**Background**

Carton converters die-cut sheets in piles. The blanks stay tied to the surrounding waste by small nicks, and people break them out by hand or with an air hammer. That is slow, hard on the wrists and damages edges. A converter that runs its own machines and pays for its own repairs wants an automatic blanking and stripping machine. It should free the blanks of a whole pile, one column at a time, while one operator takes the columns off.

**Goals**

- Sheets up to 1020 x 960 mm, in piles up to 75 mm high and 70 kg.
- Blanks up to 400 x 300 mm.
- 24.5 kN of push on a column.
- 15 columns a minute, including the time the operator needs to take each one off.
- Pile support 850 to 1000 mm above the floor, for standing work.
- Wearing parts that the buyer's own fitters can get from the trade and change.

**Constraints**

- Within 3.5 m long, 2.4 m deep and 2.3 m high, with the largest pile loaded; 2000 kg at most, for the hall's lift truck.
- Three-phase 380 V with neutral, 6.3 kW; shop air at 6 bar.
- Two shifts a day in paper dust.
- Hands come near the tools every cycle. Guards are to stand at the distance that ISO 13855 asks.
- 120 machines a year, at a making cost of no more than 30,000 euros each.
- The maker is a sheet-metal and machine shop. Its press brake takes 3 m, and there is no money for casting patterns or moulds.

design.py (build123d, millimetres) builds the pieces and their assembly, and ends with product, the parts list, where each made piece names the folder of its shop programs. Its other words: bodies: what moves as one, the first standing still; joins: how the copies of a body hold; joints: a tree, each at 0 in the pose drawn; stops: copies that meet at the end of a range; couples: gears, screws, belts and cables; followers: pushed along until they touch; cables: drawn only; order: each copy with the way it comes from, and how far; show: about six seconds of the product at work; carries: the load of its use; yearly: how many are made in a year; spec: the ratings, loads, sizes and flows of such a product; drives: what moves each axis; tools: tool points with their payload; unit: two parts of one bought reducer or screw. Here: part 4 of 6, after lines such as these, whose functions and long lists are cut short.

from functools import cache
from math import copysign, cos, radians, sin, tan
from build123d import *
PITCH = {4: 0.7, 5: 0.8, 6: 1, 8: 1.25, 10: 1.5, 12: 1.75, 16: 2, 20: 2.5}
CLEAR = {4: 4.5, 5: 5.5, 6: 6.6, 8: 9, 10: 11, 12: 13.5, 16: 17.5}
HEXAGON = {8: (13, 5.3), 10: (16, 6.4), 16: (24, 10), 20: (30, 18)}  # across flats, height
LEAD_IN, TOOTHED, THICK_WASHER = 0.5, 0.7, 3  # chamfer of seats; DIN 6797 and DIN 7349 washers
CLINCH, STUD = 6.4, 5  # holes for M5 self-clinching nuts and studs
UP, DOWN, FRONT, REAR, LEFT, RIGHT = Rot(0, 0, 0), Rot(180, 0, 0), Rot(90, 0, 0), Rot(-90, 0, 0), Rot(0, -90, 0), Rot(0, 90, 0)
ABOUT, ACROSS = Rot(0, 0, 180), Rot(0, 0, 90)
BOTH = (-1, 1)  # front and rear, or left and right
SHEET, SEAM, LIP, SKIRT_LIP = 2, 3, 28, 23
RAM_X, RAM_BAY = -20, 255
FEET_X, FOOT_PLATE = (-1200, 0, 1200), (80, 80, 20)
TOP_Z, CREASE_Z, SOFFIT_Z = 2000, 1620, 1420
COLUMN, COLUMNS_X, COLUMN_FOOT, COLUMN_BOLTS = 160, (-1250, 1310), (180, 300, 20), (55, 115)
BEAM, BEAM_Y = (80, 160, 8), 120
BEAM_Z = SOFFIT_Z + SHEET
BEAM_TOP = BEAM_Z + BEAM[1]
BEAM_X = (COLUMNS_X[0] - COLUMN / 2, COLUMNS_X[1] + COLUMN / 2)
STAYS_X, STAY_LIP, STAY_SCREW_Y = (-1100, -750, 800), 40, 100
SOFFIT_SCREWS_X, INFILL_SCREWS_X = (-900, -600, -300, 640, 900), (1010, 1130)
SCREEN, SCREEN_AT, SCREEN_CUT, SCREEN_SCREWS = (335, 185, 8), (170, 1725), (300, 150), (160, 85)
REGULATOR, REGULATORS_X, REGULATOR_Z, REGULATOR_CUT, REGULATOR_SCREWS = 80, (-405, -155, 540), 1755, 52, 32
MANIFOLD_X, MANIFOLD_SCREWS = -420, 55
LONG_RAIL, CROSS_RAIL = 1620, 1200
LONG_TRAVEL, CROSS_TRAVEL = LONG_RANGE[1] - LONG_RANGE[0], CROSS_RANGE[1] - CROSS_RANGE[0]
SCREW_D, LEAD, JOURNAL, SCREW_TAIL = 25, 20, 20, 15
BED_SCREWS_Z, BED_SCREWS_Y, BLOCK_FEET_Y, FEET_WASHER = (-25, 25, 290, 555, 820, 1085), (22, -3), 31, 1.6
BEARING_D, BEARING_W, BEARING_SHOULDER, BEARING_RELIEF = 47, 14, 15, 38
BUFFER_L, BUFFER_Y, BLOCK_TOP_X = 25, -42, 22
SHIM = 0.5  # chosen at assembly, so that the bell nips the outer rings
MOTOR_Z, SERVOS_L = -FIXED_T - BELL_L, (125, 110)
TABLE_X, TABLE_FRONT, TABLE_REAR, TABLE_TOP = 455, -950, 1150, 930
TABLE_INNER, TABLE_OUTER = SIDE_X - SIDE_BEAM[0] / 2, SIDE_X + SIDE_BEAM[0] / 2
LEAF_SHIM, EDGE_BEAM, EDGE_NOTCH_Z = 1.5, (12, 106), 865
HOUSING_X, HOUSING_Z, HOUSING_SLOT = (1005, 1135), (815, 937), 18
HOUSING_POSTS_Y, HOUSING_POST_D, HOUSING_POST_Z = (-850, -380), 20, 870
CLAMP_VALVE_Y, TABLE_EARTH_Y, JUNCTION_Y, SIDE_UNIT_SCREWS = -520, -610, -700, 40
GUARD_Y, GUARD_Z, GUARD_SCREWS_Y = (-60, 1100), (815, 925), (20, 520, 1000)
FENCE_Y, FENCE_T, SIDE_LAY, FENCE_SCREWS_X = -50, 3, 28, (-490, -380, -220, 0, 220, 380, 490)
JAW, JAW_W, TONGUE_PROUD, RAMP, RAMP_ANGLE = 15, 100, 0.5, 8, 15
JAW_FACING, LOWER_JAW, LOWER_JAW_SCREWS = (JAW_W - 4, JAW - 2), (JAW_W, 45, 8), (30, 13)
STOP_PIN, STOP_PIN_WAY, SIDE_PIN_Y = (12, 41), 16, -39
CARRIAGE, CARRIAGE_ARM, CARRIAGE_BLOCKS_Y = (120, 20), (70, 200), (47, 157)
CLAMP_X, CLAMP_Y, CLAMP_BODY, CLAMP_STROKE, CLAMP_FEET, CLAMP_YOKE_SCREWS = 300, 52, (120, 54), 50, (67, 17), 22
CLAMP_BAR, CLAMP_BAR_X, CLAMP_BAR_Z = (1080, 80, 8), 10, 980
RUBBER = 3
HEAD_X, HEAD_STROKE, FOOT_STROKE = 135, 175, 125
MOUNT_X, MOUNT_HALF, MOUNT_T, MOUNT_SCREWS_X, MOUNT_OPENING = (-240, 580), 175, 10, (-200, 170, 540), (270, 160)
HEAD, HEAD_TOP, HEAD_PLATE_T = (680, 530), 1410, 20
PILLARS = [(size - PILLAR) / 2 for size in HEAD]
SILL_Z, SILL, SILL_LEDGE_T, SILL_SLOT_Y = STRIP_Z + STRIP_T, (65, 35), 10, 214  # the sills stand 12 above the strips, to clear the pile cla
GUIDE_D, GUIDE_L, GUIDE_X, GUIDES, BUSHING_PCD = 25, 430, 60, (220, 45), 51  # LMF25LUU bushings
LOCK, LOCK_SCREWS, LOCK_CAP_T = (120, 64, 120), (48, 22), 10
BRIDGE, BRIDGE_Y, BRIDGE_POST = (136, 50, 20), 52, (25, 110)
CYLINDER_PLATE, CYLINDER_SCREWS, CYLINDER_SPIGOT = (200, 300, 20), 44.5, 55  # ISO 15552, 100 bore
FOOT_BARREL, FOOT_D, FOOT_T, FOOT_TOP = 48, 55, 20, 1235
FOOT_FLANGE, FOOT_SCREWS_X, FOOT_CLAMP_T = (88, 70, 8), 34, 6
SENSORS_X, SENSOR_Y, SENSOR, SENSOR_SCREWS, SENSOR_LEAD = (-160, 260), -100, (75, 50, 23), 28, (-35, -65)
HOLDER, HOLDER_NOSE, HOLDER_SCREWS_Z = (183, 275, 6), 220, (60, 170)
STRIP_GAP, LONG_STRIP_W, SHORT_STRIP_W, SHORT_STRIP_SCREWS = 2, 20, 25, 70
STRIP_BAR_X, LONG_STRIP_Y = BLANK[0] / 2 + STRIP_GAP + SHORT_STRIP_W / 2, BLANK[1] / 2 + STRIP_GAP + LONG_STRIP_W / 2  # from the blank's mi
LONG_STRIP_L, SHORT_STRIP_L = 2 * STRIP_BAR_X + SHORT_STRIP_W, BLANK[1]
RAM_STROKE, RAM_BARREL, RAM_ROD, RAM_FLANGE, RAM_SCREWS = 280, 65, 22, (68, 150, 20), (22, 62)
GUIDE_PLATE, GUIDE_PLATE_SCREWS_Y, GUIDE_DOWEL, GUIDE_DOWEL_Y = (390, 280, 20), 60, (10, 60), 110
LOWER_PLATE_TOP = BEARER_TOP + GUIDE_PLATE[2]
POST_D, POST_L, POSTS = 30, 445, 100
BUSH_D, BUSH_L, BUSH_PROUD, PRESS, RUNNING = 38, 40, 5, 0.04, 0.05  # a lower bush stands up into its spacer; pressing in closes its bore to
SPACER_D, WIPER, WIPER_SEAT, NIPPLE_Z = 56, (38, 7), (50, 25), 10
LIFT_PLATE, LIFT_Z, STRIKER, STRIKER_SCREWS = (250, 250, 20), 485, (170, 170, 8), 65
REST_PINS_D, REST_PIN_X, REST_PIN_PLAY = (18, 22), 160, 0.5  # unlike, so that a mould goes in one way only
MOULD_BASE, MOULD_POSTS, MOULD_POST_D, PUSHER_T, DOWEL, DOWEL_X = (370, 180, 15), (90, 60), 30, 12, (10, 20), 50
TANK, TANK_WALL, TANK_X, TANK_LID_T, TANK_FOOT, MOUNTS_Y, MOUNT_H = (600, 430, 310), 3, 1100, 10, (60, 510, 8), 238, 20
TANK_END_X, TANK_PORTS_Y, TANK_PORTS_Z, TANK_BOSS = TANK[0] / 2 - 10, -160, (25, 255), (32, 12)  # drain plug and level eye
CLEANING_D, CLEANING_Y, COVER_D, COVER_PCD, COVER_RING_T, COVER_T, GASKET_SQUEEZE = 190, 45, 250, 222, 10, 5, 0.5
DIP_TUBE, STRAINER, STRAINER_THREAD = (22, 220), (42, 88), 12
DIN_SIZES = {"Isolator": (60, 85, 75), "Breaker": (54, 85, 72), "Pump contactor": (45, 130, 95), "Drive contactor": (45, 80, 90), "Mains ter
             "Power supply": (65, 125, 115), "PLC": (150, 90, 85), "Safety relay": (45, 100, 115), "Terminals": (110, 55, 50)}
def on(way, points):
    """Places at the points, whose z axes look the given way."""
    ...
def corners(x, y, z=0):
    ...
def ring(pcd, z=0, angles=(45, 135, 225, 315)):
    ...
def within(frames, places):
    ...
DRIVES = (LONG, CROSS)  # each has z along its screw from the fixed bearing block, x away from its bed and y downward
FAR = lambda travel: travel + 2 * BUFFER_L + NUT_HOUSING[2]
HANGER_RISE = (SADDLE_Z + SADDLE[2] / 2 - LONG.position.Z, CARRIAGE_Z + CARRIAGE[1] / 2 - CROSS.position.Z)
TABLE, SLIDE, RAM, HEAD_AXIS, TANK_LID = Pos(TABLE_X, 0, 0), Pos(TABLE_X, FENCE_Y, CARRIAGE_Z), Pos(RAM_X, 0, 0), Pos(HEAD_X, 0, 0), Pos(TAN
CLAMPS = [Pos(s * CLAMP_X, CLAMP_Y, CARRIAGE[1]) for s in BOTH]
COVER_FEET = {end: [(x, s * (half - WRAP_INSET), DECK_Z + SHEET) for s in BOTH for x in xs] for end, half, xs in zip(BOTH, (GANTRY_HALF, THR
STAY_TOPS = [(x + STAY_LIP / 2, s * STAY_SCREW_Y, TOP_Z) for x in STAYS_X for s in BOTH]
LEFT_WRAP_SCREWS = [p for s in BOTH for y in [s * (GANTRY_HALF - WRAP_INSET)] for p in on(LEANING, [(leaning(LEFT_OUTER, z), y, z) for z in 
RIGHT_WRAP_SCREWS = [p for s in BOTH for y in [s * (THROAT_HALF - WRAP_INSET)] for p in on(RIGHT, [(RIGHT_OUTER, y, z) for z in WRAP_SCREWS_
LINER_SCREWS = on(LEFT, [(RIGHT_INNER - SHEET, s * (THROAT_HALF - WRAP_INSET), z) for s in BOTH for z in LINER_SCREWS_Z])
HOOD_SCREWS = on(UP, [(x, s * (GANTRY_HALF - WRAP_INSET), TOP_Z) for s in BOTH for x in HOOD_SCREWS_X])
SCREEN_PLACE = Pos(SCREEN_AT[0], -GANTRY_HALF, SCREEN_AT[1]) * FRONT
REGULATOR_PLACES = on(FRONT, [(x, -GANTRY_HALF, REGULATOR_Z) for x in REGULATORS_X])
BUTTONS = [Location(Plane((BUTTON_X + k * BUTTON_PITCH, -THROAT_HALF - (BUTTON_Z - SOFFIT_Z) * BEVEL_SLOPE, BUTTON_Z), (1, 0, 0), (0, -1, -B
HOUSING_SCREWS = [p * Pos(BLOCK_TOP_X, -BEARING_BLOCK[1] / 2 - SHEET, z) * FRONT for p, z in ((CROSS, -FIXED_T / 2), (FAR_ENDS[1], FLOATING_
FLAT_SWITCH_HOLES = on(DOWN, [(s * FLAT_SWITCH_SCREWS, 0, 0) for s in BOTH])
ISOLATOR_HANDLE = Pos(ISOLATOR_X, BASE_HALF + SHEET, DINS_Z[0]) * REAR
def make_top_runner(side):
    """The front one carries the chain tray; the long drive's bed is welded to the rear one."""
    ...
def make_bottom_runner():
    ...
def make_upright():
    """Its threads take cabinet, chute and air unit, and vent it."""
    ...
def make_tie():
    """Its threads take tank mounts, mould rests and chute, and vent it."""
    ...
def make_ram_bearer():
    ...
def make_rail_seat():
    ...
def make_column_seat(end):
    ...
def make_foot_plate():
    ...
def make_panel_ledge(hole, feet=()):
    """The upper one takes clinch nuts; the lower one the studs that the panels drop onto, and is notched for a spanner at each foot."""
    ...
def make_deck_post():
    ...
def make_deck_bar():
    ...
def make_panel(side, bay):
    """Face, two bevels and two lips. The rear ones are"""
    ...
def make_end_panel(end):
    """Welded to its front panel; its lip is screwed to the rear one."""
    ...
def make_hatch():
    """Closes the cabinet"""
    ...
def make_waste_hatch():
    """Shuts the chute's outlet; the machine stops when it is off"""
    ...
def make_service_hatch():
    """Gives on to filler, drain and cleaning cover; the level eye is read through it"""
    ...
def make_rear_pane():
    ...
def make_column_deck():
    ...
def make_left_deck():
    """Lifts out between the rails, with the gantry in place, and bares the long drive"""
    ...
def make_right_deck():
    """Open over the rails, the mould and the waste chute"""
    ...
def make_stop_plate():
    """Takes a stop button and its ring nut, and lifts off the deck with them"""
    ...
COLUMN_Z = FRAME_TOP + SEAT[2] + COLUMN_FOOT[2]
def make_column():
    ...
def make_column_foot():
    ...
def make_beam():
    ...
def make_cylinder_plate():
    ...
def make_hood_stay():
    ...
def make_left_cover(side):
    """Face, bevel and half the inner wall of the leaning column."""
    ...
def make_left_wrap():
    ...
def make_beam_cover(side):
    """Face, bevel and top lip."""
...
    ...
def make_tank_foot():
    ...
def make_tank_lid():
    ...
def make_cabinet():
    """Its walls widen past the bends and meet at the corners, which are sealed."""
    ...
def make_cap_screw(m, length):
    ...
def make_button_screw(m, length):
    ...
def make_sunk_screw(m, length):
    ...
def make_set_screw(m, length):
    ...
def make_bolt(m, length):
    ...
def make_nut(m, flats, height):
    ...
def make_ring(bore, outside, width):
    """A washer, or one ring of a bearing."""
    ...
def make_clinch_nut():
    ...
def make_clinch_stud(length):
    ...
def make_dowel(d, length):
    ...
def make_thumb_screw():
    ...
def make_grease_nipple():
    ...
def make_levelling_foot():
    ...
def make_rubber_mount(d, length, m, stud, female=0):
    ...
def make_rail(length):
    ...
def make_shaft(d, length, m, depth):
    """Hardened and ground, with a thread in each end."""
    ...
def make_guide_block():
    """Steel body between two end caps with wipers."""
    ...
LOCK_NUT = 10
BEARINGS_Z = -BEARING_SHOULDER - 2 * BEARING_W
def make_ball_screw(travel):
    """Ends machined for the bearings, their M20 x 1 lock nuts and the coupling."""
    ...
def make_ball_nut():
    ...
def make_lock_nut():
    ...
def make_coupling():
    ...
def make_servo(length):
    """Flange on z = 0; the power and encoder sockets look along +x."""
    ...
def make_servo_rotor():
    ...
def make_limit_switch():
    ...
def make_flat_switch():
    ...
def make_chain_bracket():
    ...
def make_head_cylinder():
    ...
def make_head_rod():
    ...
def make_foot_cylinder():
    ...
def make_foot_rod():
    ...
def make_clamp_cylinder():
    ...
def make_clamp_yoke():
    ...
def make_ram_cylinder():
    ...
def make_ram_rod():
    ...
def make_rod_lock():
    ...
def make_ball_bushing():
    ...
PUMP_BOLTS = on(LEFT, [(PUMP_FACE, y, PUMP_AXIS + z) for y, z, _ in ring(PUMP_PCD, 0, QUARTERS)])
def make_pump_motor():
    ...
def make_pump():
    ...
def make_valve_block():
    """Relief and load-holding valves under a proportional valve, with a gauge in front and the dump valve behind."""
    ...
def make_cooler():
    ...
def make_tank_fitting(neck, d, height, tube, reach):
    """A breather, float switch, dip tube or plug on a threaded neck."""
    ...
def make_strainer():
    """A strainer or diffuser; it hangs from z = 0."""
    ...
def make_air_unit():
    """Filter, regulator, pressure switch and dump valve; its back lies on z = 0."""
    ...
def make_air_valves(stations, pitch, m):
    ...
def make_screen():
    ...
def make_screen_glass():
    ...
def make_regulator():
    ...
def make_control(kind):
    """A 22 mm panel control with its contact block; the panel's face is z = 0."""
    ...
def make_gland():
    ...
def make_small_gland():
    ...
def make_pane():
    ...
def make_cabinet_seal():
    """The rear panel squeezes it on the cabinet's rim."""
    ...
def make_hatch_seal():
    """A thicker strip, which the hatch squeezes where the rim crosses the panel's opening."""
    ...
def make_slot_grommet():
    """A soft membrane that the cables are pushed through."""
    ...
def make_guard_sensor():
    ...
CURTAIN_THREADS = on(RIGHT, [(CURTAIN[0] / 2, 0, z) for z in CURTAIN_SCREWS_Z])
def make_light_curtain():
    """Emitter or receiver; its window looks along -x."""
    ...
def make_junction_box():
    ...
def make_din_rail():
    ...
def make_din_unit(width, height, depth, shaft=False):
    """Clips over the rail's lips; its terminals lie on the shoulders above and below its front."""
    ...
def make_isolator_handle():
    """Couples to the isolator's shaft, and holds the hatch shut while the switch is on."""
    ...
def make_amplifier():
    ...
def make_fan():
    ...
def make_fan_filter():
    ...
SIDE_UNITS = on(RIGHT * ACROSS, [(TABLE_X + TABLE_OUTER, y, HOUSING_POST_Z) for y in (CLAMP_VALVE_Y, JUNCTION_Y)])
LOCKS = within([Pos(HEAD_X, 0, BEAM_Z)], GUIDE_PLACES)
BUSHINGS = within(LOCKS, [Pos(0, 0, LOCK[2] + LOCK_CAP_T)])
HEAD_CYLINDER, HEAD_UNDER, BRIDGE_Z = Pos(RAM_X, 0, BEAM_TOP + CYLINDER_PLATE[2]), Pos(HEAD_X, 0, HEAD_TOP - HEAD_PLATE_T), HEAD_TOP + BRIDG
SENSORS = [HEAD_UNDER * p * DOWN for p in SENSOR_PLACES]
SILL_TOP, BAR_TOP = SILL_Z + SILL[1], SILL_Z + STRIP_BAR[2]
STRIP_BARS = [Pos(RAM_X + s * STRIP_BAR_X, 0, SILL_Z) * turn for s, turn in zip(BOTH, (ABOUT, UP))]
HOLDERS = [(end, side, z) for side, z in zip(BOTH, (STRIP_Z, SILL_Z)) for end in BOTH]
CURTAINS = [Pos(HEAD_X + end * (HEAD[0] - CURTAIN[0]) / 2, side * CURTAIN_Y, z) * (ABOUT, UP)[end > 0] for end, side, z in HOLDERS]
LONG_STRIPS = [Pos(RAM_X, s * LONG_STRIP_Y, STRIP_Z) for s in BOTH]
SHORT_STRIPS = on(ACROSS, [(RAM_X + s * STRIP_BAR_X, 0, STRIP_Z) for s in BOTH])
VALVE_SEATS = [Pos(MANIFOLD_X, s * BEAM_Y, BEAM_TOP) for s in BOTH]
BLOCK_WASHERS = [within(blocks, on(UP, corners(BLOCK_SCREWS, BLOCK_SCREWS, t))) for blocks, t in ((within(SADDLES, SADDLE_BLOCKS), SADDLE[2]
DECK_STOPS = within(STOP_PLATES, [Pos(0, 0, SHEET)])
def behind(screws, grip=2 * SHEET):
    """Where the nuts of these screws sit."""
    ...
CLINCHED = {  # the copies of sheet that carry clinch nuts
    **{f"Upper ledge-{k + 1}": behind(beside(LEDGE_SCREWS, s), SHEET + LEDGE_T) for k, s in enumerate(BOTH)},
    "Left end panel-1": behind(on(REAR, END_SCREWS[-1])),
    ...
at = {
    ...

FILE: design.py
    "Side guard": [Pos(TABLE_X - TABLE_OUTER, sum(GUARD_Y) / 2, sum(GUARD_Z) / 2) * LEFT],
    "Guard screw": on(LEFT, [(TABLE_X - TABLE_OUTER - SHEET, y, HOUSING_POST_Z) for y in GUARD_SCREWS_Y]),
    "Drive housing": [HOUSING],
    "Housing cap": [Pos(sum(HOUSING_X) / 2, y, sum(HOUSING_Z) / 2) * way for y, way in ((TABLE_FRONT + SHEET, FRONT), (TABLE_REAR - SHEET, REAR))],
    "Housing post": on(RIGHT, [(TABLE_X + TABLE_OUTER, y, HOUSING_POST_Z) for y in HOUSING_POSTS_Y]),
    "Housing post screw": on(LEFT, [(TABLE_X + TABLE_INNER, y, HOUSING_POST_Z) for y in HOUSING_POSTS_Y]),
    "Housing side screw": on(RIGHT, [(HOUSING_X[1], y, HOUSING_POST_Z) for y in HOUSING_POSTS_Y]),
    "Housing top screw": HOUSING_SCREWS,
    "Clamp valve": SIDE_UNITS[:1],
    "Junction box": SIDE_UNITS[1:],
    "Side unit screw": within(SIDE_UNITS, [Pos(s * SIDE_UNIT_SCREWS, 0, 5) for s in BOTH]),
    # cross slide and pile clamp
    "Carriage": [SLIDE],
    "Carriage block screw": within(BLOCK_WASHERS[1], [Pos(0, 0, THICK_WASHER)]),
    "Fence": [SLIDE],
    "Fence screw": within([SLIDE], on(FRONT, [(x, 0, CARRIAGE[1] / 2) for x in FENCE_SCREWS_X])),
    "Lower jaw": within([SLIDE], LOWER_JAWS),
    "Lower jaw screw": within(within([SLIDE * Pos(0, 0, -LOWER_JAW[2])], LOWER_JAWS), LOWER_JAW_HOLES),
    "Clamp cylinder": within([SLIDE], CLAMPS),
    "Clamp yoke": within([SLIDE], CLAMPS),
    "Clamp cylinder screw": within(within([SLIDE], CLAMPS), on(UP, corners(*CLAMP_FEET, 6))),
    "Clamp bar": [Pos(TABLE_X, FENCE_Y, CLAMP_BAR_Z)],

    "Jaw facing": [Pos(TABLE_X + s * CLAMP_X, FENCE_Y - JAW / 2, CLAMP_BAR_Z - RUBBER) for s in BOTH],
    "Stop pin": [Pos(TABLE_X + x, FENCE_Y + y, CLAMP_BAR_Z - STOP_PIN[1]) for x, y in STOP_PINS],
    "Clamp bar screw": [Pos(TABLE_X + x, FENCE_Y + y, CLAMP_BAR_Z + CLAMP_BAR[2]) for x, y in CLAMP_BAR_SCREWS + STOP_PINS],
    # gantry frame and head
    "Column foot": [Pos(x, 0, COLUMN_Z - COLUMN_FOOT[2]) for x in COLUMNS_X],
    "Column": [Pos(x, 0, (COLUMN_Z + BEAM_TOP) / 2) for x in COLUMNS_X],
    "Beam": [Pos(sum(BEAM_X) / 2, s * BEAM_Y, BEAM_Z + BEAM[1] / 2) for s in BOTH],
    "Cylinder plate": [Pos(RAM_X, 0, BEAM_TOP)],
    "Column bolt": within([Pos(x, 0, COLUMN_Z) for x in COLUMNS_X], on(UP, corners(*COLUMN_BOLTS))),
    "Mounting plate": [Pos(MOUNT_CENTRE, 0, BEAM_Z - MOUNT_T)],
    "Mounting screw": on(DOWN, [(x, s * BEAM_Y, BEAM_Z - MOUNT_T) for x in MOUNT_SCREWS_X for s in BOTH]),
    "Rod lock": LOCKS,
    "Lock cap": [Pos(GUIDE_X + s * GUIDES[0], 0, BEAM_Z + LOCK[2]) for s in BOTH],
    "Lock screw": within(within(LOCKS, [Pos(0, 0, LOCK[2] + LOCK_CAP_T)]), LOCK_SCREW_PLACES),
    "Ball bushing": BUSHINGS,
    "Bushing screw": within(BUSHINGS, on(UP, ring(BUSHING_PCD, 8))),
    "Head cylinder": [HEAD_CYLINDER],
    "Head rod": [HEAD_CYLINDER],
    "Head cylinder screw": within([RAM], on(DOWN, corners(CYLINDER_SCREWS, CYLINDER_SCREWS, BEAM_TOP))),
    "Rod nut": [Pos(RAM_X, 0, BRIDGE_Z + BRIDGE[2])],
    "Bridge": [Pos(RAM_X, 0, BRIDGE_Z) * ACROSS],
    "Bridge post": within([Pos(HEAD_X, 0, HEAD_TOP)], BRIDGE_PLACES),
    "Guide rod": within([Pos(HEAD_X, 0, HEAD_TOP)], GUIDE_PLACES),
    "Head plate": [HEAD_UNDER],
    "Lead gland": [HEAD_AXIS * Pos(*SENSOR_LEAD, HEAD_TOP)],
    "Pillar": within([HEAD_AXIS], on(UP, corners(*PILLARS, SILL_TOP))),
    "Sill": [Pos(HEAD_X, 0, SILL_Z) * turn for turn in (ABOUT, UP)],
    "Rod screw": within([HEAD_UNDER], within(GUIDE_PLACES + BRIDGE_PLACES, [DOWN])) + within([Pos(HEAD_X, 0, BRIDGE_Z + BRIDGE[2])], BRIDGE_PLACES),
    "Pillar screw": within([HEAD_AXIS], on(UP, corners(*PILLARS, HEAD_TOP)) + on(DOWN, corners(*PILLARS, SILL_Z))),
    "Strip bar": STRIP_BARS,
    "Strip bar screw": within([RAM], on(UP, corners(STRIP_BAR_X, SILL_SLOT_Y, SILL_TOP))),
    "Long strip": LONG_STRIPS,
    "Short strip": SHORT_STRIPS,
    "Long facing": [p * Pos(0, 0, -RUBBER) for p in LONG_STRIPS],
    "Short facing": [p * Pos(0, 0, -RUBBER) for p in SHORT_STRIPS],
    "Strip screw": [Pos(RAM_X + x, y, BAR_TOP) for half in (LONG_STRIP_Y, SHORT_STRIP_SCREWS) for x, y, _ in corners(STRIP_BAR_X, half)],
    "Foot cylinder": [Pos(HEAD_X, 0, HEAD_TOP)],
    "Foot rod": [Pos(HEAD_X, 0, HEAD_TOP)],
    "Foot clamp": [HEAD_UNDER * Pos(0, 0, -FOOT_CLAMP_T)],
    "Foot cylinder screw": within([HEAD_UNDER * Pos(0, 0, -FOOT_CLAMP_T)], within(FOOT_SCREW_PLACES, [DOWN])),
    "Centre foot": [Pos(HEAD_X, 0, FOOT_TOP - FOOT_T)],
    "Foot facing": [Pos(HEAD_X, 0, FOOT_TOP - FOOT_T - RUBBER)],
    "Guard sensor": SENSORS,
    "Sensor screw": within(SENSORS, [Pos(s * SENSOR_SCREWS, 0, SENSOR[2] - 6) for s in BOTH]),
    "Curtain holder": [Pos(HEAD_X + end * (HEAD[0] + HOLDER[2]) / 2, 0, z) * (ABOUT, UP)[side > 0] for end, side, z in HOLDERS],
    "Holder screw": [Pos(HEAD_X + end * (HEAD[0] / 2 + HOLDER[2]), side * PILLARS[1], SILL_TOP + z) * (LEFT, RIGHT)[end > 0] for end, side, _ in HOLDERS for z in HOLDER_SCREWS_Z],
    "Light curtain": CURTAINS,
    "Curtain screw": within(within(CURTAINS, CURTAIN_THREADS), [Pos(0, 0, HOLDER[2])]),
    "Head valves": VALVE_SEATS[:1],
    "Lock valve": VALVE_SEATS[1:],
    "Head valves screw": within(VALVE_SEATS, [Pos(s * MANIFOLD_SCREWS, 0, 5) for s in BOTH]),
    # skin of the gantry and controls
    "Hood stay": [Pos(x, 0, BEAM_TOP) for x in STAYS_X],
    "Stay screw": [Pos(x + STAY_LIP / 2, s * BEAM_Y, BEAM_TOP + SHEET) for x in STAYS_X for s in BOTH],
    "Left front cover": [UP],
    "Left rear cover": [UP],
    "Left wrap": [UP],
    "Beam front cover": [UP],
    "Beam rear cover": [UP],
    "Beam wrap": [UP],
    "Left soffit": [Pos(0, 0, SOFFIT_Z + SHEET / 2) * way for way in (DOWN, UP)],
    "Right soffit": [Pos(0, 0, SOFFIT_Z + SHEET / 2) * way for way in (DOWN, UP)],
    "Front infill": [Pos(INFILL_X, 0, SOFFIT_Z)],
    "Rear infill": [Pos(INFILL_X, 0, SOFFIT_Z)],
    "Right front cover": [UP],
    "Right rear cover": [UP],
    "Right wrap": [UP],
    "Column liner": [LINER],
    "Liner screw": LINER_SCREWS,
    "Cover foot screw": on(UP, COVER_FEET[-1] + COVER_FEET[1]),
    "Soffit screw": on(DOWN, [(x, s * BEAM_Y, SOFFIT_Z) for s in BOTH for x in SOFFIT_SCREWS_X + INFILL_SCREWS_X]),
    "Wrap screw": LEFT_WRAP_SCREWS + RIGHT_WRAP_SCREWS + HOOD_SCREWS + on(UP, STAY_TOPS),
    "Touch screen": [SCREEN_PLACE],
    "Screen glass": [SCREEN_PLACE],
    "Regulator": REGULATOR_PLACES,
    "Control screw": within([SCREEN_PLACE], on(DOWN, corners(*SCREEN_SCREWS, -SHEET))) + within(REGULATOR_PLACES, on(DOWN, [(s * REGULATOR_SCREWS, 0, -SHEET) for s in BOTH])),
    "Power lamp": [BUTTONS[0]],
    "Mode switch": [BUTTONS[1]],
    "Halt button": [BUTTONS[2]],
    "Start button": [BUTTONS[3]],
    "Reset switch": [BUTTONS[4]],
    "Control nut": behind(BUTTONS + DECK_STOPS + [ISOLATOR_HANDLE], SHEET),
}

if __name__ == "__main__":
    assembly = Compound(children=[
        at["Front runner"][0] * make_top_runner(-1),  # Front runner-1
        at["Rear runner"][0] * make_top_runner(1),  # Rear runner-1
        *[p * make_bottom_runner() for p in at["Bottom runner"]],  # Bottom runner
        *[p * make_upright() for p in at["Upright"]],  # Upright
        *[p * make_tie() for p in at["Tie"]],  # Tie
        *[p * make_ram_bearer() for p in at["Ram bearer"]],  # Ram bearer
        *[p * make_rail_seat() for p in at["Rail seat"]],  # Rail seat
        at["Left column seat"][0] * make_column_seat(-1),  # Left column seat-1
        at["Right column seat"][0] * make_column_seat(1),  # Right column seat-1
        *[p * make_foot_plate() for p in at["Foot plate"]],  # Foot plate
        *[p * make_panel_ledge(CLINCH) for p in at["Upper ledge"]],  # Upper ledge
        *[p * make_panel_ledge(STUD, FEET_X) for p in at["Lower ledge"]],  # Lower ledge
        *[p * make_clinch_stud(10) for p in at["Skirt stud"]],  # Skirt stud
        *[p * make_clinch_nut() for p in at["Clinch nut"]],  # Clinch nut
        *[p * make_deck_post() for p in at["Deck post"]],  # Deck post
        *[p * make_deck_bar() for p in at["Deck bar"]],  # Deck bar
        *[p * make_levelling_foot() for p in at["Levelling foot"]],  # Levelling foot
        *[p * make_nut(20, *HEXAGON[20]) for p in at["Foot nut"]],  # Foot nut
        at["Lower guide plate"][0] * make_guide_plate(False),  # Lower guide plate-1
        at["Upper guide plate"][0] * make_guide_plate(True),  # Upper guide plate-1
        *[p * make_ring(POST_D + PRESS, BUSH_D + PRESS, BUSH_L) for p in at["Post bush"]],  # Post bush
        *[p * make_collar(SPACER_D, RAM_FLANGE[2], True) for p in at["Post spacer"]],  # Post spacer
        *[p * make_collar(*WIPER_SEAT) for p in at["Wiper seat"]],  # Wiper seat
        *[p * make_grease_nipple() for p in at["Grease nipple"]],  # Grease nipple
        *[p * make_ring(POST_D - RUNNING, *WIPER) for p in at["Post wiper"]],  # Post wiper
        *[p * make_dowel(*GUIDE_DOWEL) for p in at["Guide dowel"]],  # Guide dowel
        at["Ram cylinder"][0] * make_ram_cylinder(),  # Ram cylinder-1
        at["Ram rod"][0] * make_ram_rod(),  # Ram rod-1
        *[p * make_shaft(POST_D, POST_L, 12, 24) for p in at["Ram post"]],  # Ram post
        at["Lift plate"][0] * make_lift_plate(),  # Lift plate-1
        at["Striker plate"][0] * make_striker_plate(),  # Striker plate-1
        *[p * make_sunk_screw(8, 30) for p in at["Guide plate screw"]],  # Guide plate screw
        *[p * make_sunk_screw(10, 60) for p in at["Ram screw"]],  # Ram screw
        *[p * make_sunk_screw(12, 40) for p in at["Lift plate screw"]],  # Lift plate screw
        *[p * make_sunk_screw(6, 20) for p in at["Striker screw"]],  # Striker screw
        *[p * make_mould_rest() for p in at["Mould rest"]],  # Mould rest
        at["Rest pin"][0] * make_rest_pin(REST_PINS_D[0]),  # Rest pin-1
        at["Key pin"][0] * make_rest_pin(REST_PINS_D[1]),  # Key pin-1
        *[p * make_sunk_screw(8, 20) for p in at["Rest screw"]],  # Rest screw
        *[p * make_sunk_screw(10, 35) for p in at["Rest pin screw"]],  # Rest pin screw
        at["Mould switch"][0] * make_flat_switch(),  # Mould switch-1
        *[p * make_sunk_screw(4, 20) for p in at["Mould switch screw"]],  # Mould switch screw
        at["Mould base"][0] * make_mould_base(),  # Mould base-1
        *[p * make_mould_post() for p in at["Mould post"]],  # Mould post
        at["Pusher"][0] * make_pusher(),  # Pusher-1
        *[p * make_dowel(*DOWEL) for p in at["Mould dowel"]],  # Mould dowel
        *[p * make_sunk_screw(10, 40) for p in at["Mould screw"]],  # Mould screw
        at["Waste chute"][0] * make_waste_chute(),  # Waste chute-1
        *[p * make_button_screw(6, 12) for p in at["Chute screw"]],  # Chute screw
        at["Hatch switch"][0] * make_flat_switch(),  # Hatch switch-1
        *[p * make_button_screw(4, 10) for p in at["Hatch switch screw"]],  # Hatch switch screw
        *[p * make_rubber_mount(40, MOUNT_H, 8, 12, 10) for p in at["Tank mount"]],  # Tank mount
        *[p * make_tank_foot() for p in at["Tank foot"]],  # Tank foot
        at["Tank trough"][0] * make_tank_trough(),  # Tank trough-1
        *[p * make_tank_end(False) for p in at["Left tank end"]],  # Left tank end
        *[p * make_tank_end(True) for p in at["Right tank end"]],  # Right tank end
        *[p * make_ring(20, *TANK_BOSS) for p in at["Tank boss"]],  # Tank boss
        at["Drain plug"][0] * make_tank_fitting(20, 20, 10, 20, 12),  # Drain plug-1
        at["Level eye"][0] * make_tank_fitting(20, 22, 13, 20, 12),  # Level eye-1
        at["Cover ring"][0] * make_cover_disc(COVER_RING_T, 8, CLEANING_D),  # Cover ring-1
        at["Cover gasket"][0] * make_cover_disc(RUBBER, CLEAR[8], CLEANING_D),  # Cover gasket-1
        at["Cleaning cover"][0] * make_cover_disc(COVER_T, CLEAR[8]),  # Cleaning cover-1
        *[p * make_cap_screw(8, 16) for p in at["Cover screw"]],  # Cover screw
        at["Tank lid"][0] * make_tank_lid(),  # Tank lid-1
        *[p * make_bolt(8, 16) for p in at["Tank bolt"]],  # Tank bolt
        at["Pump motor"][0] * make_pump_motor(),  # Pump motor-1
        *[p * make_ring(10.5, 20, 2) for p in at["Pump motor washer"]],  # Pump motor washer
        *[p * make_bolt(10, 25) for p in at["Pump motor bolt"]],  # Pump motor bolt
        at["Pump"][0] * make_pump(),  # Pump-1
        *[p * make_cap_screw(8, 25) for p in at["Pump screw"]],  # Pump screw
        at["Oil valves"][0] * make_valve_block(),  # Oil valves-1
        at["Oil cooler"][0] * make_cooler(),  # Oil cooler-1
        *[p * make_cap_screw(8, 20) for p in at["Oil valves screw"]],  # Oil valves screw
        *[p * make_cap_screw(8, 16) for p in at["Cooler screw"]],  # Cooler screw
        at["Filler cap"][0] * make_tank_fitting(20, 48, 55, 14, 40),  # Filler cap-1
        at["Oil switch"][0] * make_tank_fitting(20, 26, 45, 14, 160),  # Oil switch-1
        *[p * make_tank_fitting(24, 34, 130, *DIP_TUBE) for p in at["Dip tube"]],  # Dip tube
        at["Suction strainer"][0] * make_strainer(),  # Suction strainer-1
        at["Return diffuser"][0] * make_strainer(),  # Return diffuser-1
        at["Cabinet"][0] * make_cabinet(),  # Cabinet-1
        *[p * make_button_screw(6, 12) for p in at["Cabinet screw"]],  # Cabinet screw
        *[p * make_ring(5.3, 10, TOOTHED) for p in at["Earth washer"]],  # Earth washer
        at["Earth screw"][0] * make_button_screw(5, 8),  # Earth screw-1
        *[p * make_ring(6.4, 11, TOOTHED) for p in at["Stud washer"]],  # Stud washer
        *[p * make_button_screw(6, 10) for p in at["Earth stud"]],  # Earth stud
        at["Slot grommet"][0] * make_slot_grommet(),  # Slot grommet-1
        at["Cabinet seal"][0] * make_cabinet_seal(),  # Cabinet seal-1
        at["Hatch seal"][0] * make_hatch_seal(),  # Hatch seal-1
        *[p * make_din_rail() for p in at["DIN rail"]],  # DIN rail
        *[p * make_button_screw(5, 8) for p in at["DIN rail screw"]],  # DIN rail screw
        at["Isolator"][0] * make_din_unit(*DIN_SIZES["Isolator"], True),  # Isolator-1
        at["Isolator handle"][0] * make_isolator_handle(),  # Isolator handle-1
        *[p * make_din_unit(*DIN_SIZES["Breaker"]) for p in at["Breaker"]],  # Breaker
        at["Pump contactor"][0] * make_din_unit(*DIN_SIZES["Pump contactor"]),  # Pump contactor-1
        *[p * make_din_unit(*DIN_SIZES["Drive contactor"]) for p in at["Drive contactor"]],  # Drive contactor
        at["Mains terminals"][0] * make_din_unit(*DIN_SIZES["Mains terminals"]),  # Mains terminals-1
        at["Power supply"][0] * make_din_unit(*DIN_SIZES["Power supply"]),  # Power supply-1
        at["PLC"][0] * make_din_unit(*DIN_SIZES["PLC"]),  # PLC-1
        at["Safety relay"][0] * make_din_unit(*DIN_SIZES["Safety relay"]),  # Safety relay-1
        at["Terminals"][0] * make_din_unit(*DIN_SIZES["Terminals"]),  # Terminals-1
        *[p * make_amplifier() for p in at["Servo drive"]],  # Servo drive
        *[p * make_button_screw(5, 10) for p in at["Servo drive screw"]],  # Servo drive screw
        at["Cabinet fan"][0] * make_fan(),  # Cabinet fan-1
        at["Fan filter"][0] * make_fan_filter(),  # Fan filter-1
        *[p * make_button_screw(4, 20) for p in at["Fan screw"]],  # Fan screw
        at["Air unit"][0] * make_air_unit(),  # Air unit-1
        *[p * make_button_screw(6, 12) for p in at["Air unit screw"]],  # Air unit screw
        *[p * make_rail(LONG_RAIL) for p in at["Long rail"]],  # Long rail
        *[p * make_rail(CROSS_RAIL) for p in at["Cross rail"]],  # Cross rail
        *[p * make_cap_screw(6, 25) for p in at["Long rail screw"]],  # Long rail screw
        *[p * make_cap_screw(6, 25) for p in at["Cross rail screw"]],  # Cross rail screw
        *[p * make_guide_block() for p in at["Guide block"]],  # Guide block
        at["Long bed"][0] * make_drive_bed(LONG_TRAVEL, False),  # Long bed-1
        at["Cross bed"][0] * make_drive_bed(CROSS_TRAVEL, True),  # Cross bed-1
        *[p * make_sunk_screw(8, 25) for p in at["Bed screw"]],  # Bed screw
        *[p * make_fixed_block() for p in at["Fixed block"]],  # Fixed block
        *[p * make_floating_block() for p in at["Floating block"]],  # Floating block
        *[p * make_ring(8.4, 16, FEET_WASHER) for p in at["Bearing block washer"]],  # Bearing block washer
        *[p * make_cap_screw(8, 100) for p in at["Bearing block screw"]],  # Bearing block screw
        *[p * make_rubber_mount(20, BUFFER_L, 6, 15) for p in at["Buffer"]],  # Buffer
        *[p * make_limit_switch() for p in at["Limit switch"]],  # Limit switch
        *[p * make_nut(12, 18, 6) for p in at["Switch nut"]],  # Switch nut
        at["Long ball screw"][0] * make_ball_screw(LONG_TRAVEL),  # Long ball screw-1
        at["Long ball nut"][0] * make_ball_nut(),  # Long ball nut-1
        at["Cross ball screw"][0] * make_ball_screw(CROSS_TRAVEL),  # Cross ball screw-1
        at["Cross ball nut"][0] * make_ball_nut(),  # Cross ball nut-1
        *[p * make_ring(JOURNAL, 28.6, BEARING_W) for p in at["Thrust inner ring"]],  # Thrust inner ring
        *[p * make_ring(29.2, BEARING_D, BEARING_W) for p in at["Thrust outer ring"]],  # Thrust outer ring
        *[p * make_ring(37, BEARING_D - 0.1, SHIM) for p in at["Bearing shim"]],  # Bearing shim
        *[p * make_ring(JOURNAL, 28.6, BEARING_W) for p in at["Floating inner ring"]],  # Floating inner ring
        *[p * make_ring(29.2, BEARING_D, BEARING_W) for p in at["Floating outer ring"]],  # Floating outer ring
        *[p * make_lock_nut() for p in at["Lock nut"]],  # Lock nut
        *[p * make_coupling() for p in at["Coupling"]],  # Coupling
        *[p * make_set_screw(6, 10) for p in at["Set screw"]],  # Set screw
        *[p * make_motor_bell() for p in at["Motor bell"]],  # Motor bell
        at["Long servo"][0] * make_servo(SERVOS_L[0]),  # Long servo-1
        at["Long rotor"][0] * make_servo_rotor(),  # Long rotor-1
        at["Cross servo"][0] * make_servo(SERVOS_L[1]),  # Cross servo-1
        at["Cross rotor"][0] * make_servo_rotor(),  # Cross rotor-1
        *[p * make_cap_screw(6, 110) for p in at["Motor screw"]],  # Motor screw
        *[p * make_nut_housing() for p in at["Nut housing"]],  # Nut housing
        *[p * make_cap_screw(6, 25) for p in at["Ball nut screw"]],  # Ball nut screw
        at["Long hanger"][0] * make_hanger(HANGER_RISE[0]),  # Long hanger-1
        at["Cross hanger"][0] * make_hanger(HANGER_RISE[1]),  # Cross hanger-1
        *[p * make_sunk_screw(6, 25) for p in at["Hanger foot screw"]],  # Hanger foot screw
        *[p * make_cap_screw(8, 30) for p in at["Hanger screw"]],  # Hanger screw
        at["Chain tray"][0] * make_chain_tray(),  # Chain tray-1
        *[p * make_button_screw(6, 12) for p in at["Chain tray screw"]],  # Chain tray screw
        at["Chain arm"][0] * make_chain_arm(),  # Chain arm-1
        *[p * make_button_screw(8, 20) for p in at["Chain arm screw"]],  # Chain arm screw
        *[p * make_chain_bracket() for p in at["Chain bracket"]],  # Chain bracket
        *[p * make_button_screw(4, 12) for p in at["Chain bracket screw"]],  # Chain bracket screw
        at["Front left panel"][0] * make_panel(-1, -1),  # Front left panel-1
        at["Front middle panel"][0] * make_panel(-1, 0),  # Front middle panel-1
        at["Front right panel"][0] * make_panel(-1, 1),  # Front right panel-1
        at["Rear left panel"][0] * make_panel(1, -1),  # Rear left panel-1
        at["Rear middle panel"][0] * make_panel(1, 0),  # Rear middle panel-1
        at["Rear right panel"][0] * make_panel(1, 1),  # Rear right panel-1
        at["Left end panel"][0] * make_end_panel(-1),  # Left end panel-1
        at["Right end panel"][0] * make_end_panel(1),  # Right end panel-1
        *[p * make_button_screw(5, 10) for p in at["Panel screw"]],  # Panel screw
        at["Window pane"][0] * make_pane(),  # Window pane-1
        at["Rear pane"][0] * make_rear_pane(),  # Rear pane-1
        *[p * make_button_screw(5, 10) for p in at["Pane screw"]],  # Pane screw
        at["Hatch"][0] * make_hatch(),  # Hatch-1
        at["Hatch stud"][0] * make_clinch_stud(12),  # Hatch stud-1
        at["Earth nut"][0] * make_nut(5, 8, 4.7),  # Earth nut-1
        *[p * make_button_screw(5, 8) for p in at["Hatch screw"]],  # Hatch screw
        at["Service hatch"][0] * make_service_hatch(),  # Service hatch-1
        at["Waste hatch"][0] * make_waste_hatch(),  # Waste hatch-1
        *[p * make_thumb_screw() for p in at["Thumb screw"]],  # Thumb screw
        *[p * make_gland() for p in at["Inlet gland"]],  # Inlet gland
        *[p * make_nut(25, 32, 6) for p in at["Gland nut"]],  # Gland nut
        at["Column deck"][0] * make_column_deck(),  # Column deck-1
        at["Left deck"][0] * make_left_deck(),  # Left deck-1
        at["Right deck"][0] * make_right_deck(),  # Right deck-1
        *[p * make_sunk_screw(6, 16) for p in at["Deck screw"]],  # Deck screw
        *[p * make_stop_plate() for p in at["Stop plate"]],  # Stop plate
        *[p * make_button_screw(4, 6) for p in at["Stop plate screw"]],  # Stop plate screw
        *[p * make_control("mushroom") for p in at["Stop button"]],  # Stop button
        *[p * make_saddle() for p in at["Saddle"]],  # Saddle
        *[p * make_ring(6.4, 17, THICK_WASHER) for p in at["Block washer"]],  # Block washer
        *[p * make_cap_screw(6, 35) for p in at["Saddle block screw"]],  # Saddle block screw
        at["Left side beam"][0] * make_side_beam(-1),  # Left side beam-1
        at["Right side beam"][0] * make_side_beam(1),  # Right side beam-1
        *[p * make_sunk_screw(8, 40) for p in at["Saddle screw"]],  # Saddle screw
        *[p * make_end_beam() for p in at["End beam"]],  # End beam
        *[p * make_sunk_screw(12, 80) for p in at["End beam screw"]],  # End beam screw
        *[p * make_rib(-1) for p in at["Front rib"]],  # Front rib
        *[p * make_rib(1) for p in at["Rear rib"]],  # Rear rib
        *[p * make_rib_post() for p in at["Rib post"]],  # Rib post
        *[p * make_sunk_screw(8, 90) for p in at["Rib post screw"]],  # Rib post screw
        *[p * make_sunk_screw(8, 60) for p in at["Rib screw"]],  # Rib screw
        at["Front leaf"][0] * make_leaf(-1),  # Front leaf-1
        at["Rear leaf"][0] * make_leaf(1),  # Rear leaf-1
        *[p * make_edge_beam() for p in at["Edge beam"]],  # Edge beam
        *[p * make_ring(6.4, 18, LEAF_SHIM) for p in at["Leaf shim"]],  # Leaf shim
        *[p * make_button_screw(6, 20) for p in at["Leaf screw"]],  # Leaf screw
        at["Loop tray"][0] * make_loop_tray(),  # Loop tray-1
        *[p * make_button_screw(6, 12) for p in at["Loop tray screw"]],  # Loop tray screw
        at["Side guard"][0] * make_side_guard(),  # Side guard-1
        *[p * make_button_screw(5, 10) for p in at["Guard screw"]],  # Guard screw
        at["Drive housing"][0] * make_drive_housing(),  # Drive housing-1
        *[p * make_housing_cap() for p in at["Housing cap"]],  # Housing cap
        *[p * make_housing_post() for p in at["Housing post"]],  # Housing post
        *[p * make_sunk_screw(8, 80) for p in at["Housing post screw"]],  # Housing post screw
        *[p * make_button_screw(8, 16) for p in at["Housing side screw"]],  # Housing side screw
        *[p * make_button_screw(5, 10) for p in at["Housing top screw"]],  # Housing top screw
        at["Clamp valve"][0] * make_air_valves(1, SIDE_UNIT_SCREWS, 5),  # Clamp valve-1
        at["Junction box"][0] * make_junction_box(),  # Junction box-1
        *[p * make_cap_screw(5, 12) for p in at["Side unit screw"]],  # Side unit screw
        at["Carriage"][0] * make_carriage(),  # Carriage-1
        *[p * make_cap_screw(6, 30) for p in at["Carriage block screw"]],  # Carriage block screw
        at["Fence"][0] * make_fence(),  # Fence-1
        *[p * make_sunk_screw(4, 12) for p in at["Fence screw"]],  # Fence screw
        *[p * make_lower_jaw() for p in at["Lower jaw"]],  # Lower jaw
        *[p * make_sunk_screw(6, 25) for p in at["Lower jaw screw"]],  # Lower jaw screw
        *[p * make_clamp_cylinder() for p in at["Clamp cylinder"]],  # Clamp cylinder
        *[p * make_clamp_yoke() for p in at["Clamp yoke"]],  # Clamp yoke
        *[p * make_cap_screw(6, 20) for p in at["Clamp cylinder screw"]],  # Clamp cylinder screw
        at["Clamp bar"][0] * make_clamp_bar(),  # Clamp bar-1
        *[p * make_facing(*JAW_FACING) for p in at["Jaw facing"]],  # Jaw facing
        *[p * make_stop_pin() for p in at["Stop pin"]],  # Stop pin
        *[p * make_sunk_screw(6, 16) for p in at["Clamp bar screw"]],  # Clamp bar screw
        *[p * make_column_foot() for p in at["Column foot"]],  # Column foot
        *[p * make_column() for p in at["Column"]],  # Column
        *[p * make_beam() for p in at["Beam"]],  # Beam
        at["Cylinder plate"][0] * make_cylinder_plate(),  # Cylinder plate-1
        *[p * make_bolt(16, 50) for p in at["Column bolt"]],  # Column bolt
        at["Mounting plate"][0] * make_mounting_plate(),  # Mounting plate-1
        *[p * make_sunk_screw(8, 20) for p in at["Mounting screw"]],  # Mounting screw
        *[p * make_rod_lock() for p in at["Rod lock"]],  # Rod lock
        *[p * make_lock_cap() for p in at["Lock cap"]],  # Lock cap
        *[p * make_cap_screw(8, 140) for p in at["Lock screw"]],  # Lock screw
        *[p * make_ball_bushing() for p in at["Ball bushing"]],  # Ball bushing
        *[p * make_cap_screw(5, 16) for p in at["Bushing screw"]],  # Bushing screw
        at["Head cylinder"][0] * make_head_cylinder(),  # Head cylinder-1
        at["Head rod"][0] * make_head_rod(),  # Head rod-1
        *[p * make_cap_screw(10, 35) for p in at["Head cylinder screw"]],  # Head cylinder screw
        at["Rod nut"][0] * make_nut(20, HEXAGON[20][0], 10),  # Rod nut-1
        at["Bridge"][0] * make_bridge(),  # Bridge-1
        *[p * make_bridge_post() for p in at["Bridge post"]],  # Bridge post
        *[p * make_shaft(GUIDE_D, GUIDE_L, 10, 27) for p in at["Guide rod"]],  # Guide rod
        at["Head plate"][0] * make_head_plate(),  # Head plate-1
        at["Lead gland"][0] * make_small_gland(),  # Lead gland-1
        *[p * make_pillar() for p in at["Pillar"]],  # Pillar
        *[p * make_sill() for p in at["Sill"]],  # Sill
        *[p * make_sunk_screw(10, 40) for p in at["Rod screw"]],  # Rod screw
        *[p * make_sunk_screw(10, 50) for p in at["Pillar screw"]],  # Pillar screw
        *[p * make_strip_bar() for p in at["Strip bar"]],  # Strip bar
        *[p * make_button_screw(10, 30) for p in at["Strip bar screw"]],  # Strip bar screw
        *[p * make_long_strip() for p in at["Long strip"]],  # Long strip
        *[p * make_short_strip() for p in at["Short strip"]],  # Short strip
        *[p * make_facing(LONG_STRIP_L, LONG_STRIP_W) for p in at["Long facing"]],  # Long facing
        *[p * make_facing(SHORT_STRIP_L, SHORT_STRIP_W) for p in at["Short facing"]],  # Short facing
        *[p * make_button_screw(10, 35) for p in at["Strip screw"]],  # Strip screw
        at["Foot cylinder"][0] * make_foot_cylinder(),  # Foot cylinder-1
        at["Foot rod"][0] * make_foot_rod(),  # Foot rod-1
        at["Foot clamp"][0] * make_foot_clamp(),  # Foot clamp-1
        *[p * make_cap_screw(6, 35) for p in at["Foot cylinder screw"]],  # Foot cylinder screw
        at["Centre foot"][0] * make_centre_foot(),  # Centre foot-1
        at["Foot facing"][0] * make_foot_facing(),  # Foot facing-1
        *[p * make_guard_sensor() for p in at["Guard sensor"]],  # Guard sensor
        *[p * make_cap_screw(5, 30) for p in at["Sensor screw"]],  # Sensor screw

        *[p * make_curtain_holder() for p in at["Curtain holder"]],  # Curtain holder
        *[p * make_button_screw(6, 20) for p in at["Holder screw"]],  # Holder screw
        *[p * make_light_curtain() for p in at["Light curtain"]],  # Light curtain
        *[p * make_button_screw(5, 12) for p in at["Curtain screw"]],  # Curtain screw
        at["Head valves"][0] * make_air_valves(2, MANIFOLD_SCREWS, 6),  # Head valves-1
        at["Lock valve"][0] * make_air_valves(1, MANIFOLD_SCREWS, 6),  # Lock valve-1
        *[p * make_cap_screw(6, 12) for p in at["Head valves screw"]],  # Head valves screw
        *[p * make_hood_stay() for p in at["Hood stay"]],  # Hood stay
        *[p * make_button_screw(6, 12) for p in at["Stay screw"]],  # Stay screw
        at["Left front cover"][0] * make_left_cover(-1),  # Left front cover-1
        at["Left rear cover"][0] * make_left_cover(1),  # Left rear cover-1
        at["Left wrap"][0] * make_left_wrap(),  # Left wrap-1
        at["Beam front cover"][0] * make_beam_cover(-1),  # Beam front cover-1
        at["Beam rear cover"][0] * make_beam_cover(1),  # Beam rear cover-1
        at["Beam wrap"][0] * make_beam_wrap(),  # Beam wrap-1
        *[p * make_soffit(0) for p in at["Left soffit"]],  # Left soffit
        *[p * make_soffit(1) for p in at["Right soffit"]],  # Right soffit
        at["Front infill"][0] * make_infill(-1),  # Front infill-1
        at["Rear infill"][0] * make_infill(1),  # Rear infill-1
        at["Right front cover"][0] * make_right_cover(-1),  # Right front cover-1
        at["Right rear cover"][0] * make_right_cover(1),  # Right rear cover-1
        at["Right wrap"][0] * make_right_wrap(),  # Right wrap-1
        at["Column liner"][0] * make_liner(),  # Column liner-1
        *[p * make_button_screw(5, 8) for p in at["Liner screw"]],  # Liner screw
        *[p * make_button_screw(4, 6) for p in at["Cover foot screw"]],  # Cover foot screw
        *[p * make_button_screw(5, 10) for p in at["Soffit screw"]],  # Soffit screw
        *[p * make_button_screw(5, 8) for p in at["Wrap screw"]],  # Wrap screw
        at["Touch screen"][0] * make_screen(),  # Touch screen-1
        at["Screen glass"][0] * make_screen_glass(),  # Screen glass-1
        *[p * make_regulator() for p in at["Regulator"]],  # Regulator
        *[p * make_button_screw(4, 8) for p in at["Control screw"]],  # Control screw
        at["Power lamp"][0] * make_control("button"),  # Power lamp-1
        at["Mode switch"][0] * make_control("selector"),  # Mode switch-1
        at["Halt button"][0] * make_control("button"),  # Halt button-1
        at["Start button"][0] * make_control("button"),  # Start button-1
        at["Reset switch"][0] * make_control("key"),  # Reset switch-1
        *[p * make_nut(22, 28, 6) for p in at["Control nut"]],  # Control nut
    ])


# ================================================================ words for the product
S235, S355, DC01, GALVANISED, INOX = "mild steel S235", "structural steel S355", "steel DC01", "galvanised steel DX51D", "stainless steel 304"
AL, C45, NBR = "aluminium 6061-T6", "steel C45", "rubber NBR"
CRMO = "alloy steel 42CrMo4"  # bought quenched and tempered
FRAME_PAINT, PALE_PAINT, DARK_PAINT, TURQUOISE_PAINT, HOUSING_PAINT = "#48494e paint", "#dfdfe4 paint", "#626367 paint", "#5cb2c7 paint", "#c8ccd3 paint"
ZINC, ANODISED, BRUSHED = "zinc steel", "aluminium", "stainless steel"
ABOVE, BELOW, AHEAD, BEHIND, LEFTWARD, RIGHTWARD = (0, 0, 1), (0, 0, -1), (0, -1, 0), (0, 1, 0), (-1, 0, 0), (1, 0, 0)


def point(place, x=0, y=0, z=0):
    return [round(v, 3) for v in (place * Pos(x, y, z)).position]


def way(place, x=0, y=0, z=1):
    return tuple(round(v, 4) + 0.0 for v in (place * Pos(x, y, z)).position - place.position)


def made(material, finish):
    return {"material": material, "finish": finish}


def bought(name, finish, grams, threads=None, **more):
    return {"bought": name, "finish": finish, "grams": grams, **({"threads": threads} if threads else {}), **more}


def standard(name):
    return {"bought": name, "finish": ZINC}


def male(d, pitch, z0, z1):
    return [{"male": True, "d": d, "pitch": pitch, "from": [0, 0, z0], "to": [0, 0, z1]}]


def female(d, places, depth, pitch=None):
    return [{"male": False, "d": d, "pitch": pitch or PITCH[d], "from": point(p), "to": point(p, z=-depth)} for p in places]


def screw_ends(travel):
    far = FAR(travel) + BEARING_W
    return male(JOURNAL, 1, BEARINGS_Z, BEARINGS_Z - LOCK_NUT - 2) + male(JOURNAL, 1, far, far + LOCK_NUT + 2)


def each(*names):
    return [f"{name}-{k + 1}" for name in names for k in range(len(at[name]))]


def of(slide, *names):
    """The copies of shared pieces that belong to the long slide (0) or the cross slide (1)."""
    return [copy for name in names for half in [len(at[name]) // 2] for copy in each(name)[slide * half:(slide + 1) * half]]


def place_of(copy):
    name, _, number = copy.rpartition("-")
    return at[name][int(number) - 1]


def put(copies, side=ABOVE, travel=100):
    return {"put": copies, "from": side, "travel": travel}


def driven(copies, travel=40):
    """Steps that put each copy in along its own axis."""
    ways = [way(place_of(copy)) for copy in copies]
    return [put([copy for copy, w in zip(copies, ways) if w == side], side, travel) for side in dict.fromkeys(ways)]


def group(name, steps, side=ABOVE, travel=100, **more):
    """Built aside, then put in as one."""
    return [{"group": name, "steps": steps}, {**put(["@" + name], side, travel), **more}]


def nuts_of(sheet):
    owners = [name for name, places in CLINCHED.items() for _ in places]
    return [nut for nut, owner in zip(each("Clinch nut"), owners) if owner == sheet]


def nutted(sheet):
    """Steps that lay a sheet down and press its clinch nuts in."""
    return [put([sheet]), *driven(nuts_of(sheet), 10)]


def hung(name, steps, side, travel=200, lean=0):
    """A base panel comes in a little high, and drops onto its studs."""
    return [{"group": name, "steps": steps}, {"put": ["@" + name], "path": [[lean, side * 0.4, 8], [0, side * travel, 0]]}]


def joined(how, firsts, seconds):
    """Joins copy by copy; a single copy on the right takes them all."""
    return [[a, b, how] for a, b in zip(firsts, seconds * len(firsts) if len(seconds) == 1 else seconds)]


def drive_steps(k):
    """A screw drive, built on the bench."""
    name, frame = ("Long", "Cross")[k], DRIVES[k]
    near, far, under = way(frame, z=-1), way(frame), way(frame, -1, 0, 0)
    inner, outer, nuts, grubs, buffers, switches = (of(k, n) for n in ("Thrust inner ring", "Thrust outer ring", "Lock nut", "Set screw", "Buffer", "Limit switch"))
    fitted = lambda block, end: [put(of(k, block)), *driven([buffers[end], switches[end]], 60), *driven([of(k, "Switch nut")[end]])]
    return [put(each(f"{name} ball screw", f"{name} ball nut")), put(of(k, "Nut housing"), far, 1200), *driven(of(k, "Ball nut screw"), 30),
            put(each(f"{name} hanger"), under), *driven(of(k, "Hanger foot screw")),
            *group(f"{name} fixed end", fitted("Fixed block", 0), near, 150), *[put([a, b], near) for a, b in zip(inner, outer)], put(nuts[:1] + of(k, "Bearing shim"), near, 50),
            put(of(k, "Coupling"), near, 50), *driven(grubs[:1]), put(of(k, "Motor bell"), near), put(each(f"{name} servo", f"{name} rotor"), near, 60),
            *driven(of(k, "Motor screw"), 160), *driven(grubs[1:]), put(of(k, "Floating inner ring", "Floating outer ring"), far, 50), put(nuts[1:], far, 30),
            *group(f"{name} floating end", fitted("Floating block", 1), far, 80)]


def bolted_down(k):
    """Its bearing blocks are clocked in to the rails, and bolted to the bed."""
    return [*driven(of(k, "Bearing block washer"), 10), *driven(of(k, "Bearing block screw"), 105)]


def turning(k):
    name = ("Long", "Cross")[k]
    return each(f"{name} ball screw", f"{name} rotor") + of(k, "Thrust inner ring", "Floating inner ring", "Lock nut", "Coupling", "Set screw")


def travelling(k):
    name = ("Long", "Cross")[k]
    return each(f"{name} ball nut", f"{name} hanger") + of(k, "Nut housing", "Ball nut screw", "Hanger foot screw", "Hanger screw", "Guide block", "Block washer")


RAM_NAME = f"hydraulic cylinder 50/22 x {RAM_STROKE}, 160 bar, with front flange and built-in position transducer"
CLAMP_NAME = f"guided air cylinder 40 x {CLAMP_STROKE}, two 20 mm guide rods, 6 bar, with front flange and reed switch"
HEAD_NAME = f"air cylinder ISO 15552, 100 x {HEAD_STROKE}, 6 bar, with end cushions, reed switch and position sensor"
SCREW_NAME = lambda travel: f"ball screw {SCREW_D} x {LEAD}, {travel} travel, with flanged nut, wipers and long-term lubricator"
pieces = {
    # base frame
    "Front runner": made(S235, FRAME_PAINT),
    "Rear runner": made(S235, FRAME_PAINT),
    "Bottom runner": made(S235, FRAME_PAINT),
    "Upright": made(S235, FRAME_PAINT),
    "Tie": made(S235, FRAME_PAINT),
    "Ram bearer": made(S235, HOUSING_PAINT),
    "Rail seat": made(S235, FRAME_PAINT),
    "Left column seat": made(S235, FRAME_PAINT),
    "Right column seat": made(S235, FRAME_PAINT),
    "Foot plate": made(S235, FRAME_PAINT),
    "Upper ledge": made(S235, FRAME_PAINT),
    "Lower ledge": made(S235, FRAME_PAINT),
    "Skirt stud": standard("STUD M5x10"),
    "Clinch nut": standard("CLINCH M5"),
    "Deck post": made(S235, FRAME_PAINT),
    "Deck bar": made(S235, FRAME_PAINT),
    "Levelling foot": bought("levelling foot M20, 80 mm pad", "zinc steel", 750, male(20, 2.5, 30, 100), material="steel"),
    "Foot nut": {"bought": "ISO4032 M20"},
    # ram and mould
    "Lower guide plate": made(S355, ZINC),
    "Upper guide plate": made(S355, ZINC),
    "Post bush": bought(f"solid bronze bush {POST_D} x {BUSH_D} x {BUSH_L}", "brass", 150, material="phosphor bronze"),
    "Post spacer": made(S235, ZINC),
    "Wiper seat": made(S235, ZINC),
    "Grease nipple": bought("grease nipple DIN 71412 A, M6", "zinc steel", 3, male(6, 1, 0, -5.5), material="steel"),
    "Post wiper": bought("rod wiper 30 x 38 x 7, press-in", "black rubber", 4, material="TPU"),
    "Guide dowel": {"bought": "ISO2338 10x60"},
    "Ram cylinder": bought(RAM_NAME, "blackened steel", 6500, material="steel"),
    "Ram rod": bought(RAM_NAME, "chrome", 1600, female(12, [Pos(0, 0, LIFT_Z - LOWER_PLATE_TOP)], 24), material="steel"),
    "Ram post": bought(f"hardened, ground and chromed shaft {POST_D} x {POST_L}, tapped M12 at both ends", "chrome", 2410, female(12, [DOWN, Pos(0, 0, POST_L)], 24), material="hardened steel"),
    "Lift plate": made(S355, ZINC),
    "Striker plate": made(S355, ZINC),
    "Guide plate screw": standard("ISO10642 M8x30"),
    "Ram screw": standard("ISO10642 M10x60"),
    "Lift plate screw": standard("ISO10642 M12x40"),
    "Striker screw": standard("ISO10642 M6x20"),
    "Mould rest": made(S235, ZINC),
    "Rest pin": made(C45, ZINC),
    "Key pin": made(C45, ZINC),
    "Rest screw": standard("ISO10642 M8x20"),
    "Rest pin screw": standard("ISO10642 M10x35"),
    "Mould switch": bought("inductive proximity sensor 40 x 26 x 12, 4 mm, 24 V", "black plastic", 30, female(4, FLAT_SWITCH_HOLES, 10)),
    "Mould switch screw": standard("ISO10642 M4x20"),
    "Mould base": made(S355, ZINC),
    "Mould post": made(C45, ZINC),
    "Pusher": made(AL, ANODISED),
    "Mould dowel": {"bought": "ISO2338 10x20"},
    "Mould screw": standard("ISO10642 M10x40"),
    # chute and hydraulic unit
    "Waste chute": made(GALVANISED, ZINC),
    "Chute screw": standard("ISO7380 M6x12"),
    "Hatch switch": bought("inductive safety switch 40 x 26 x 12, 8 mm, two channels, 24 V", "yellow plastic", 30, female(4, FLAT_SWITCH_HOLES, 10)),
    "Hatch switch screw": standard("ISO7380 M4x10"),
    "Tank mount": bought("anti-vibration mount 40 x 20, M8 stud and M8 bush", "black rubber", 70, male(8, 1.25, 0, -12) + female(8, [Pos(0, 0, MOUNT_H)], 10)),
    "Tank foot": made(S235, FRAME_PAINT),
    "Tank trough": made(S235, FRAME_PAINT),
    "Left tank end": made(S235, FRAME_PAINT),
    "Right tank end": made(S235, FRAME_PAINT),
    "Tank boss": bought("weld boss M20 x 1.5", "steel", 46, female(20, [Pos(0, 0, TANK_BOSS[1])], TANK_BOSS[1], 1.5), material="mild steel S235"),
    "Drain plug": bought("drain plug M20 x 1.5 with captive seal", "zinc steel", 85, male(20, 1.5, 0, -12), material="steel"),
    "Level eye": bought("oil level eye M20 x 1.5 with captive seal", "aluminium", 30, male(20, 1.5, 0, -12), material="aluminium"),
    "Cover ring": made(S235, FRAME_PAINT),
    "Cover gasket": made(NBR, "black rubber"),
    "Cleaning cover": made(S235, FRAME_PAINT),
    "Cover screw": standard("ISO4762 M8x16"),
    "Tank lid": made(S235, FRAME_PAINT),
    "Tank bolt": {"bought": "ISO4017 M8x16"},
    "Pump motor": bought("three-phase motor IEC 112M B34, 380 V 4 kW, 1440 rpm", "#3f6a9a paint", 38000, female(8, PUMP_BOLTS, 16), material="cast iron"),
    "Pump motor washer": {"bought": "ISO7089 M10"},
    "Pump motor bolt": {"bought": "ISO4017 M10x25"},
    "Pump": bought("gear pump 14 cc, 19 l/min at 125 bar, with bell housing and coupling", "aluminium", 6000, material="aluminium"),
    "Pump screw": standard("ISO4762 M8x25"),
    "Oil valves": bought("hydraulic valve block: 4/3 proportional valve 24 V 30 W, spring-opened dump valve 24 V 20 W with spool switch, relief 130 bar, load-holding valve, gauge", "blackened steel", 11200, material="steel"),
    "Oil cooler": bought("oil cooler with return filter and fan 24 V 45 W", "black paint", 5500, material="aluminium"),
    "Oil valves screw": standard("ISO4762 M8x20"),
    "Cooler screw": standard("ISO4762 M8x16"),
    "Filler cap": bought("filler breather cap M20 x 1.5", "black plastic", 90, male(20, 1.5, 0, -12)),
    "Oil switch": bought("oil level and temperature switch 24 V, M20 x 1.5", "brass", 220, male(20, 1.5, 0, -12)),
    "Dip tube": bought("tank dip tube 22 x 1.5 with swivel elbow and captive seal, M24 x 1.5", "zinc steel", 580, male(24, 1.5, 0, -12) + male(DIP_TUBE[0], 1.5, STRAINER_THREAD - DIP_TUBE[1], -DIP_TUBE[1]), material="steel"),
    "Suction strainer": bought("suction strainer 125 micron, 20 l/min, M22 x 1.5", "stainless steel", 130, female(DIP_TUBE[0], [UP], STRAINER_THREAD, 1.5)),
    "Return diffuser": bought("return line diffuser, 20 l/min, M22 x 1.5", "zinc steel", 150, female(DIP_TUBE[0], [UP], STRAINER_THREAD, 1.5)),
    # cabinet and air supply
    "Cabinet": made(GALVANISED, ZINC),
    "Cabinet screw": standard("ISO7380 M6x12"),
    "Earth washer": bought("toothed lock washer DIN 6797 A5.3", "zinc steel", 0.3, material="spring steel"),
    "Earth screw": standard("ISO7380 M5x8"),
    "Stud washer": bought("toothed lock washer DIN 6797 A6.4", "zinc steel", 0.4, material="spring steel"),
    "Earth stud": standard("ISO7380 M6x10"),
    "Slot grommet": bought("membrane cable entry grommet 250 x 66 for 2 mm sheet, IP54", "black rubber", 90, material="rubber EPDM"),
    "Cabinet seal": bought("self-adhesive foam sealing strip 7 x 4", "black rubber", 10, material="foam"),
    "Hatch seal": bought("self-adhesive foam sealing strip 7 x 7", "black rubber", 3, material="foam"),
    "DIN rail": bought("DIN rail 35 x 7.5 x 500", "zinc steel", 165, material="steel"),
    "DIN rail screw": standard("ISO7380 M5x8"),
    "Isolator": bought("main isolator switch 4-pole 400 V 32 A with extension shaft, DIN rail clip", "light grey plastic", 420),
    "Isolator handle": bought("door-interlocking isolator handle, padlockable, for a 22.3 hole", "#c0281e plastic", 90, male(22, 1, 0, -16)),
    "Breaker": bought("circuit breaker 3-pole 400 V 16 A, DIN rail clip", "light grey plastic", 340),
    "Pump contactor": bought("contactor 400 V 12 A, coil 24 V, with 9 A overload relay, DIN rail clip", "dark grey plastic", 620),
    "Drive contactor": bought("safety contactor 400 V 32 A with mirror contact, coil 24 V, DIN rail clip", "dark grey plastic", 480),
    "Mains terminals": bought("terminal blocks L1 L2 L3 N PE, 400 V 32 A, DIN rail clip", "light grey plastic", 120),
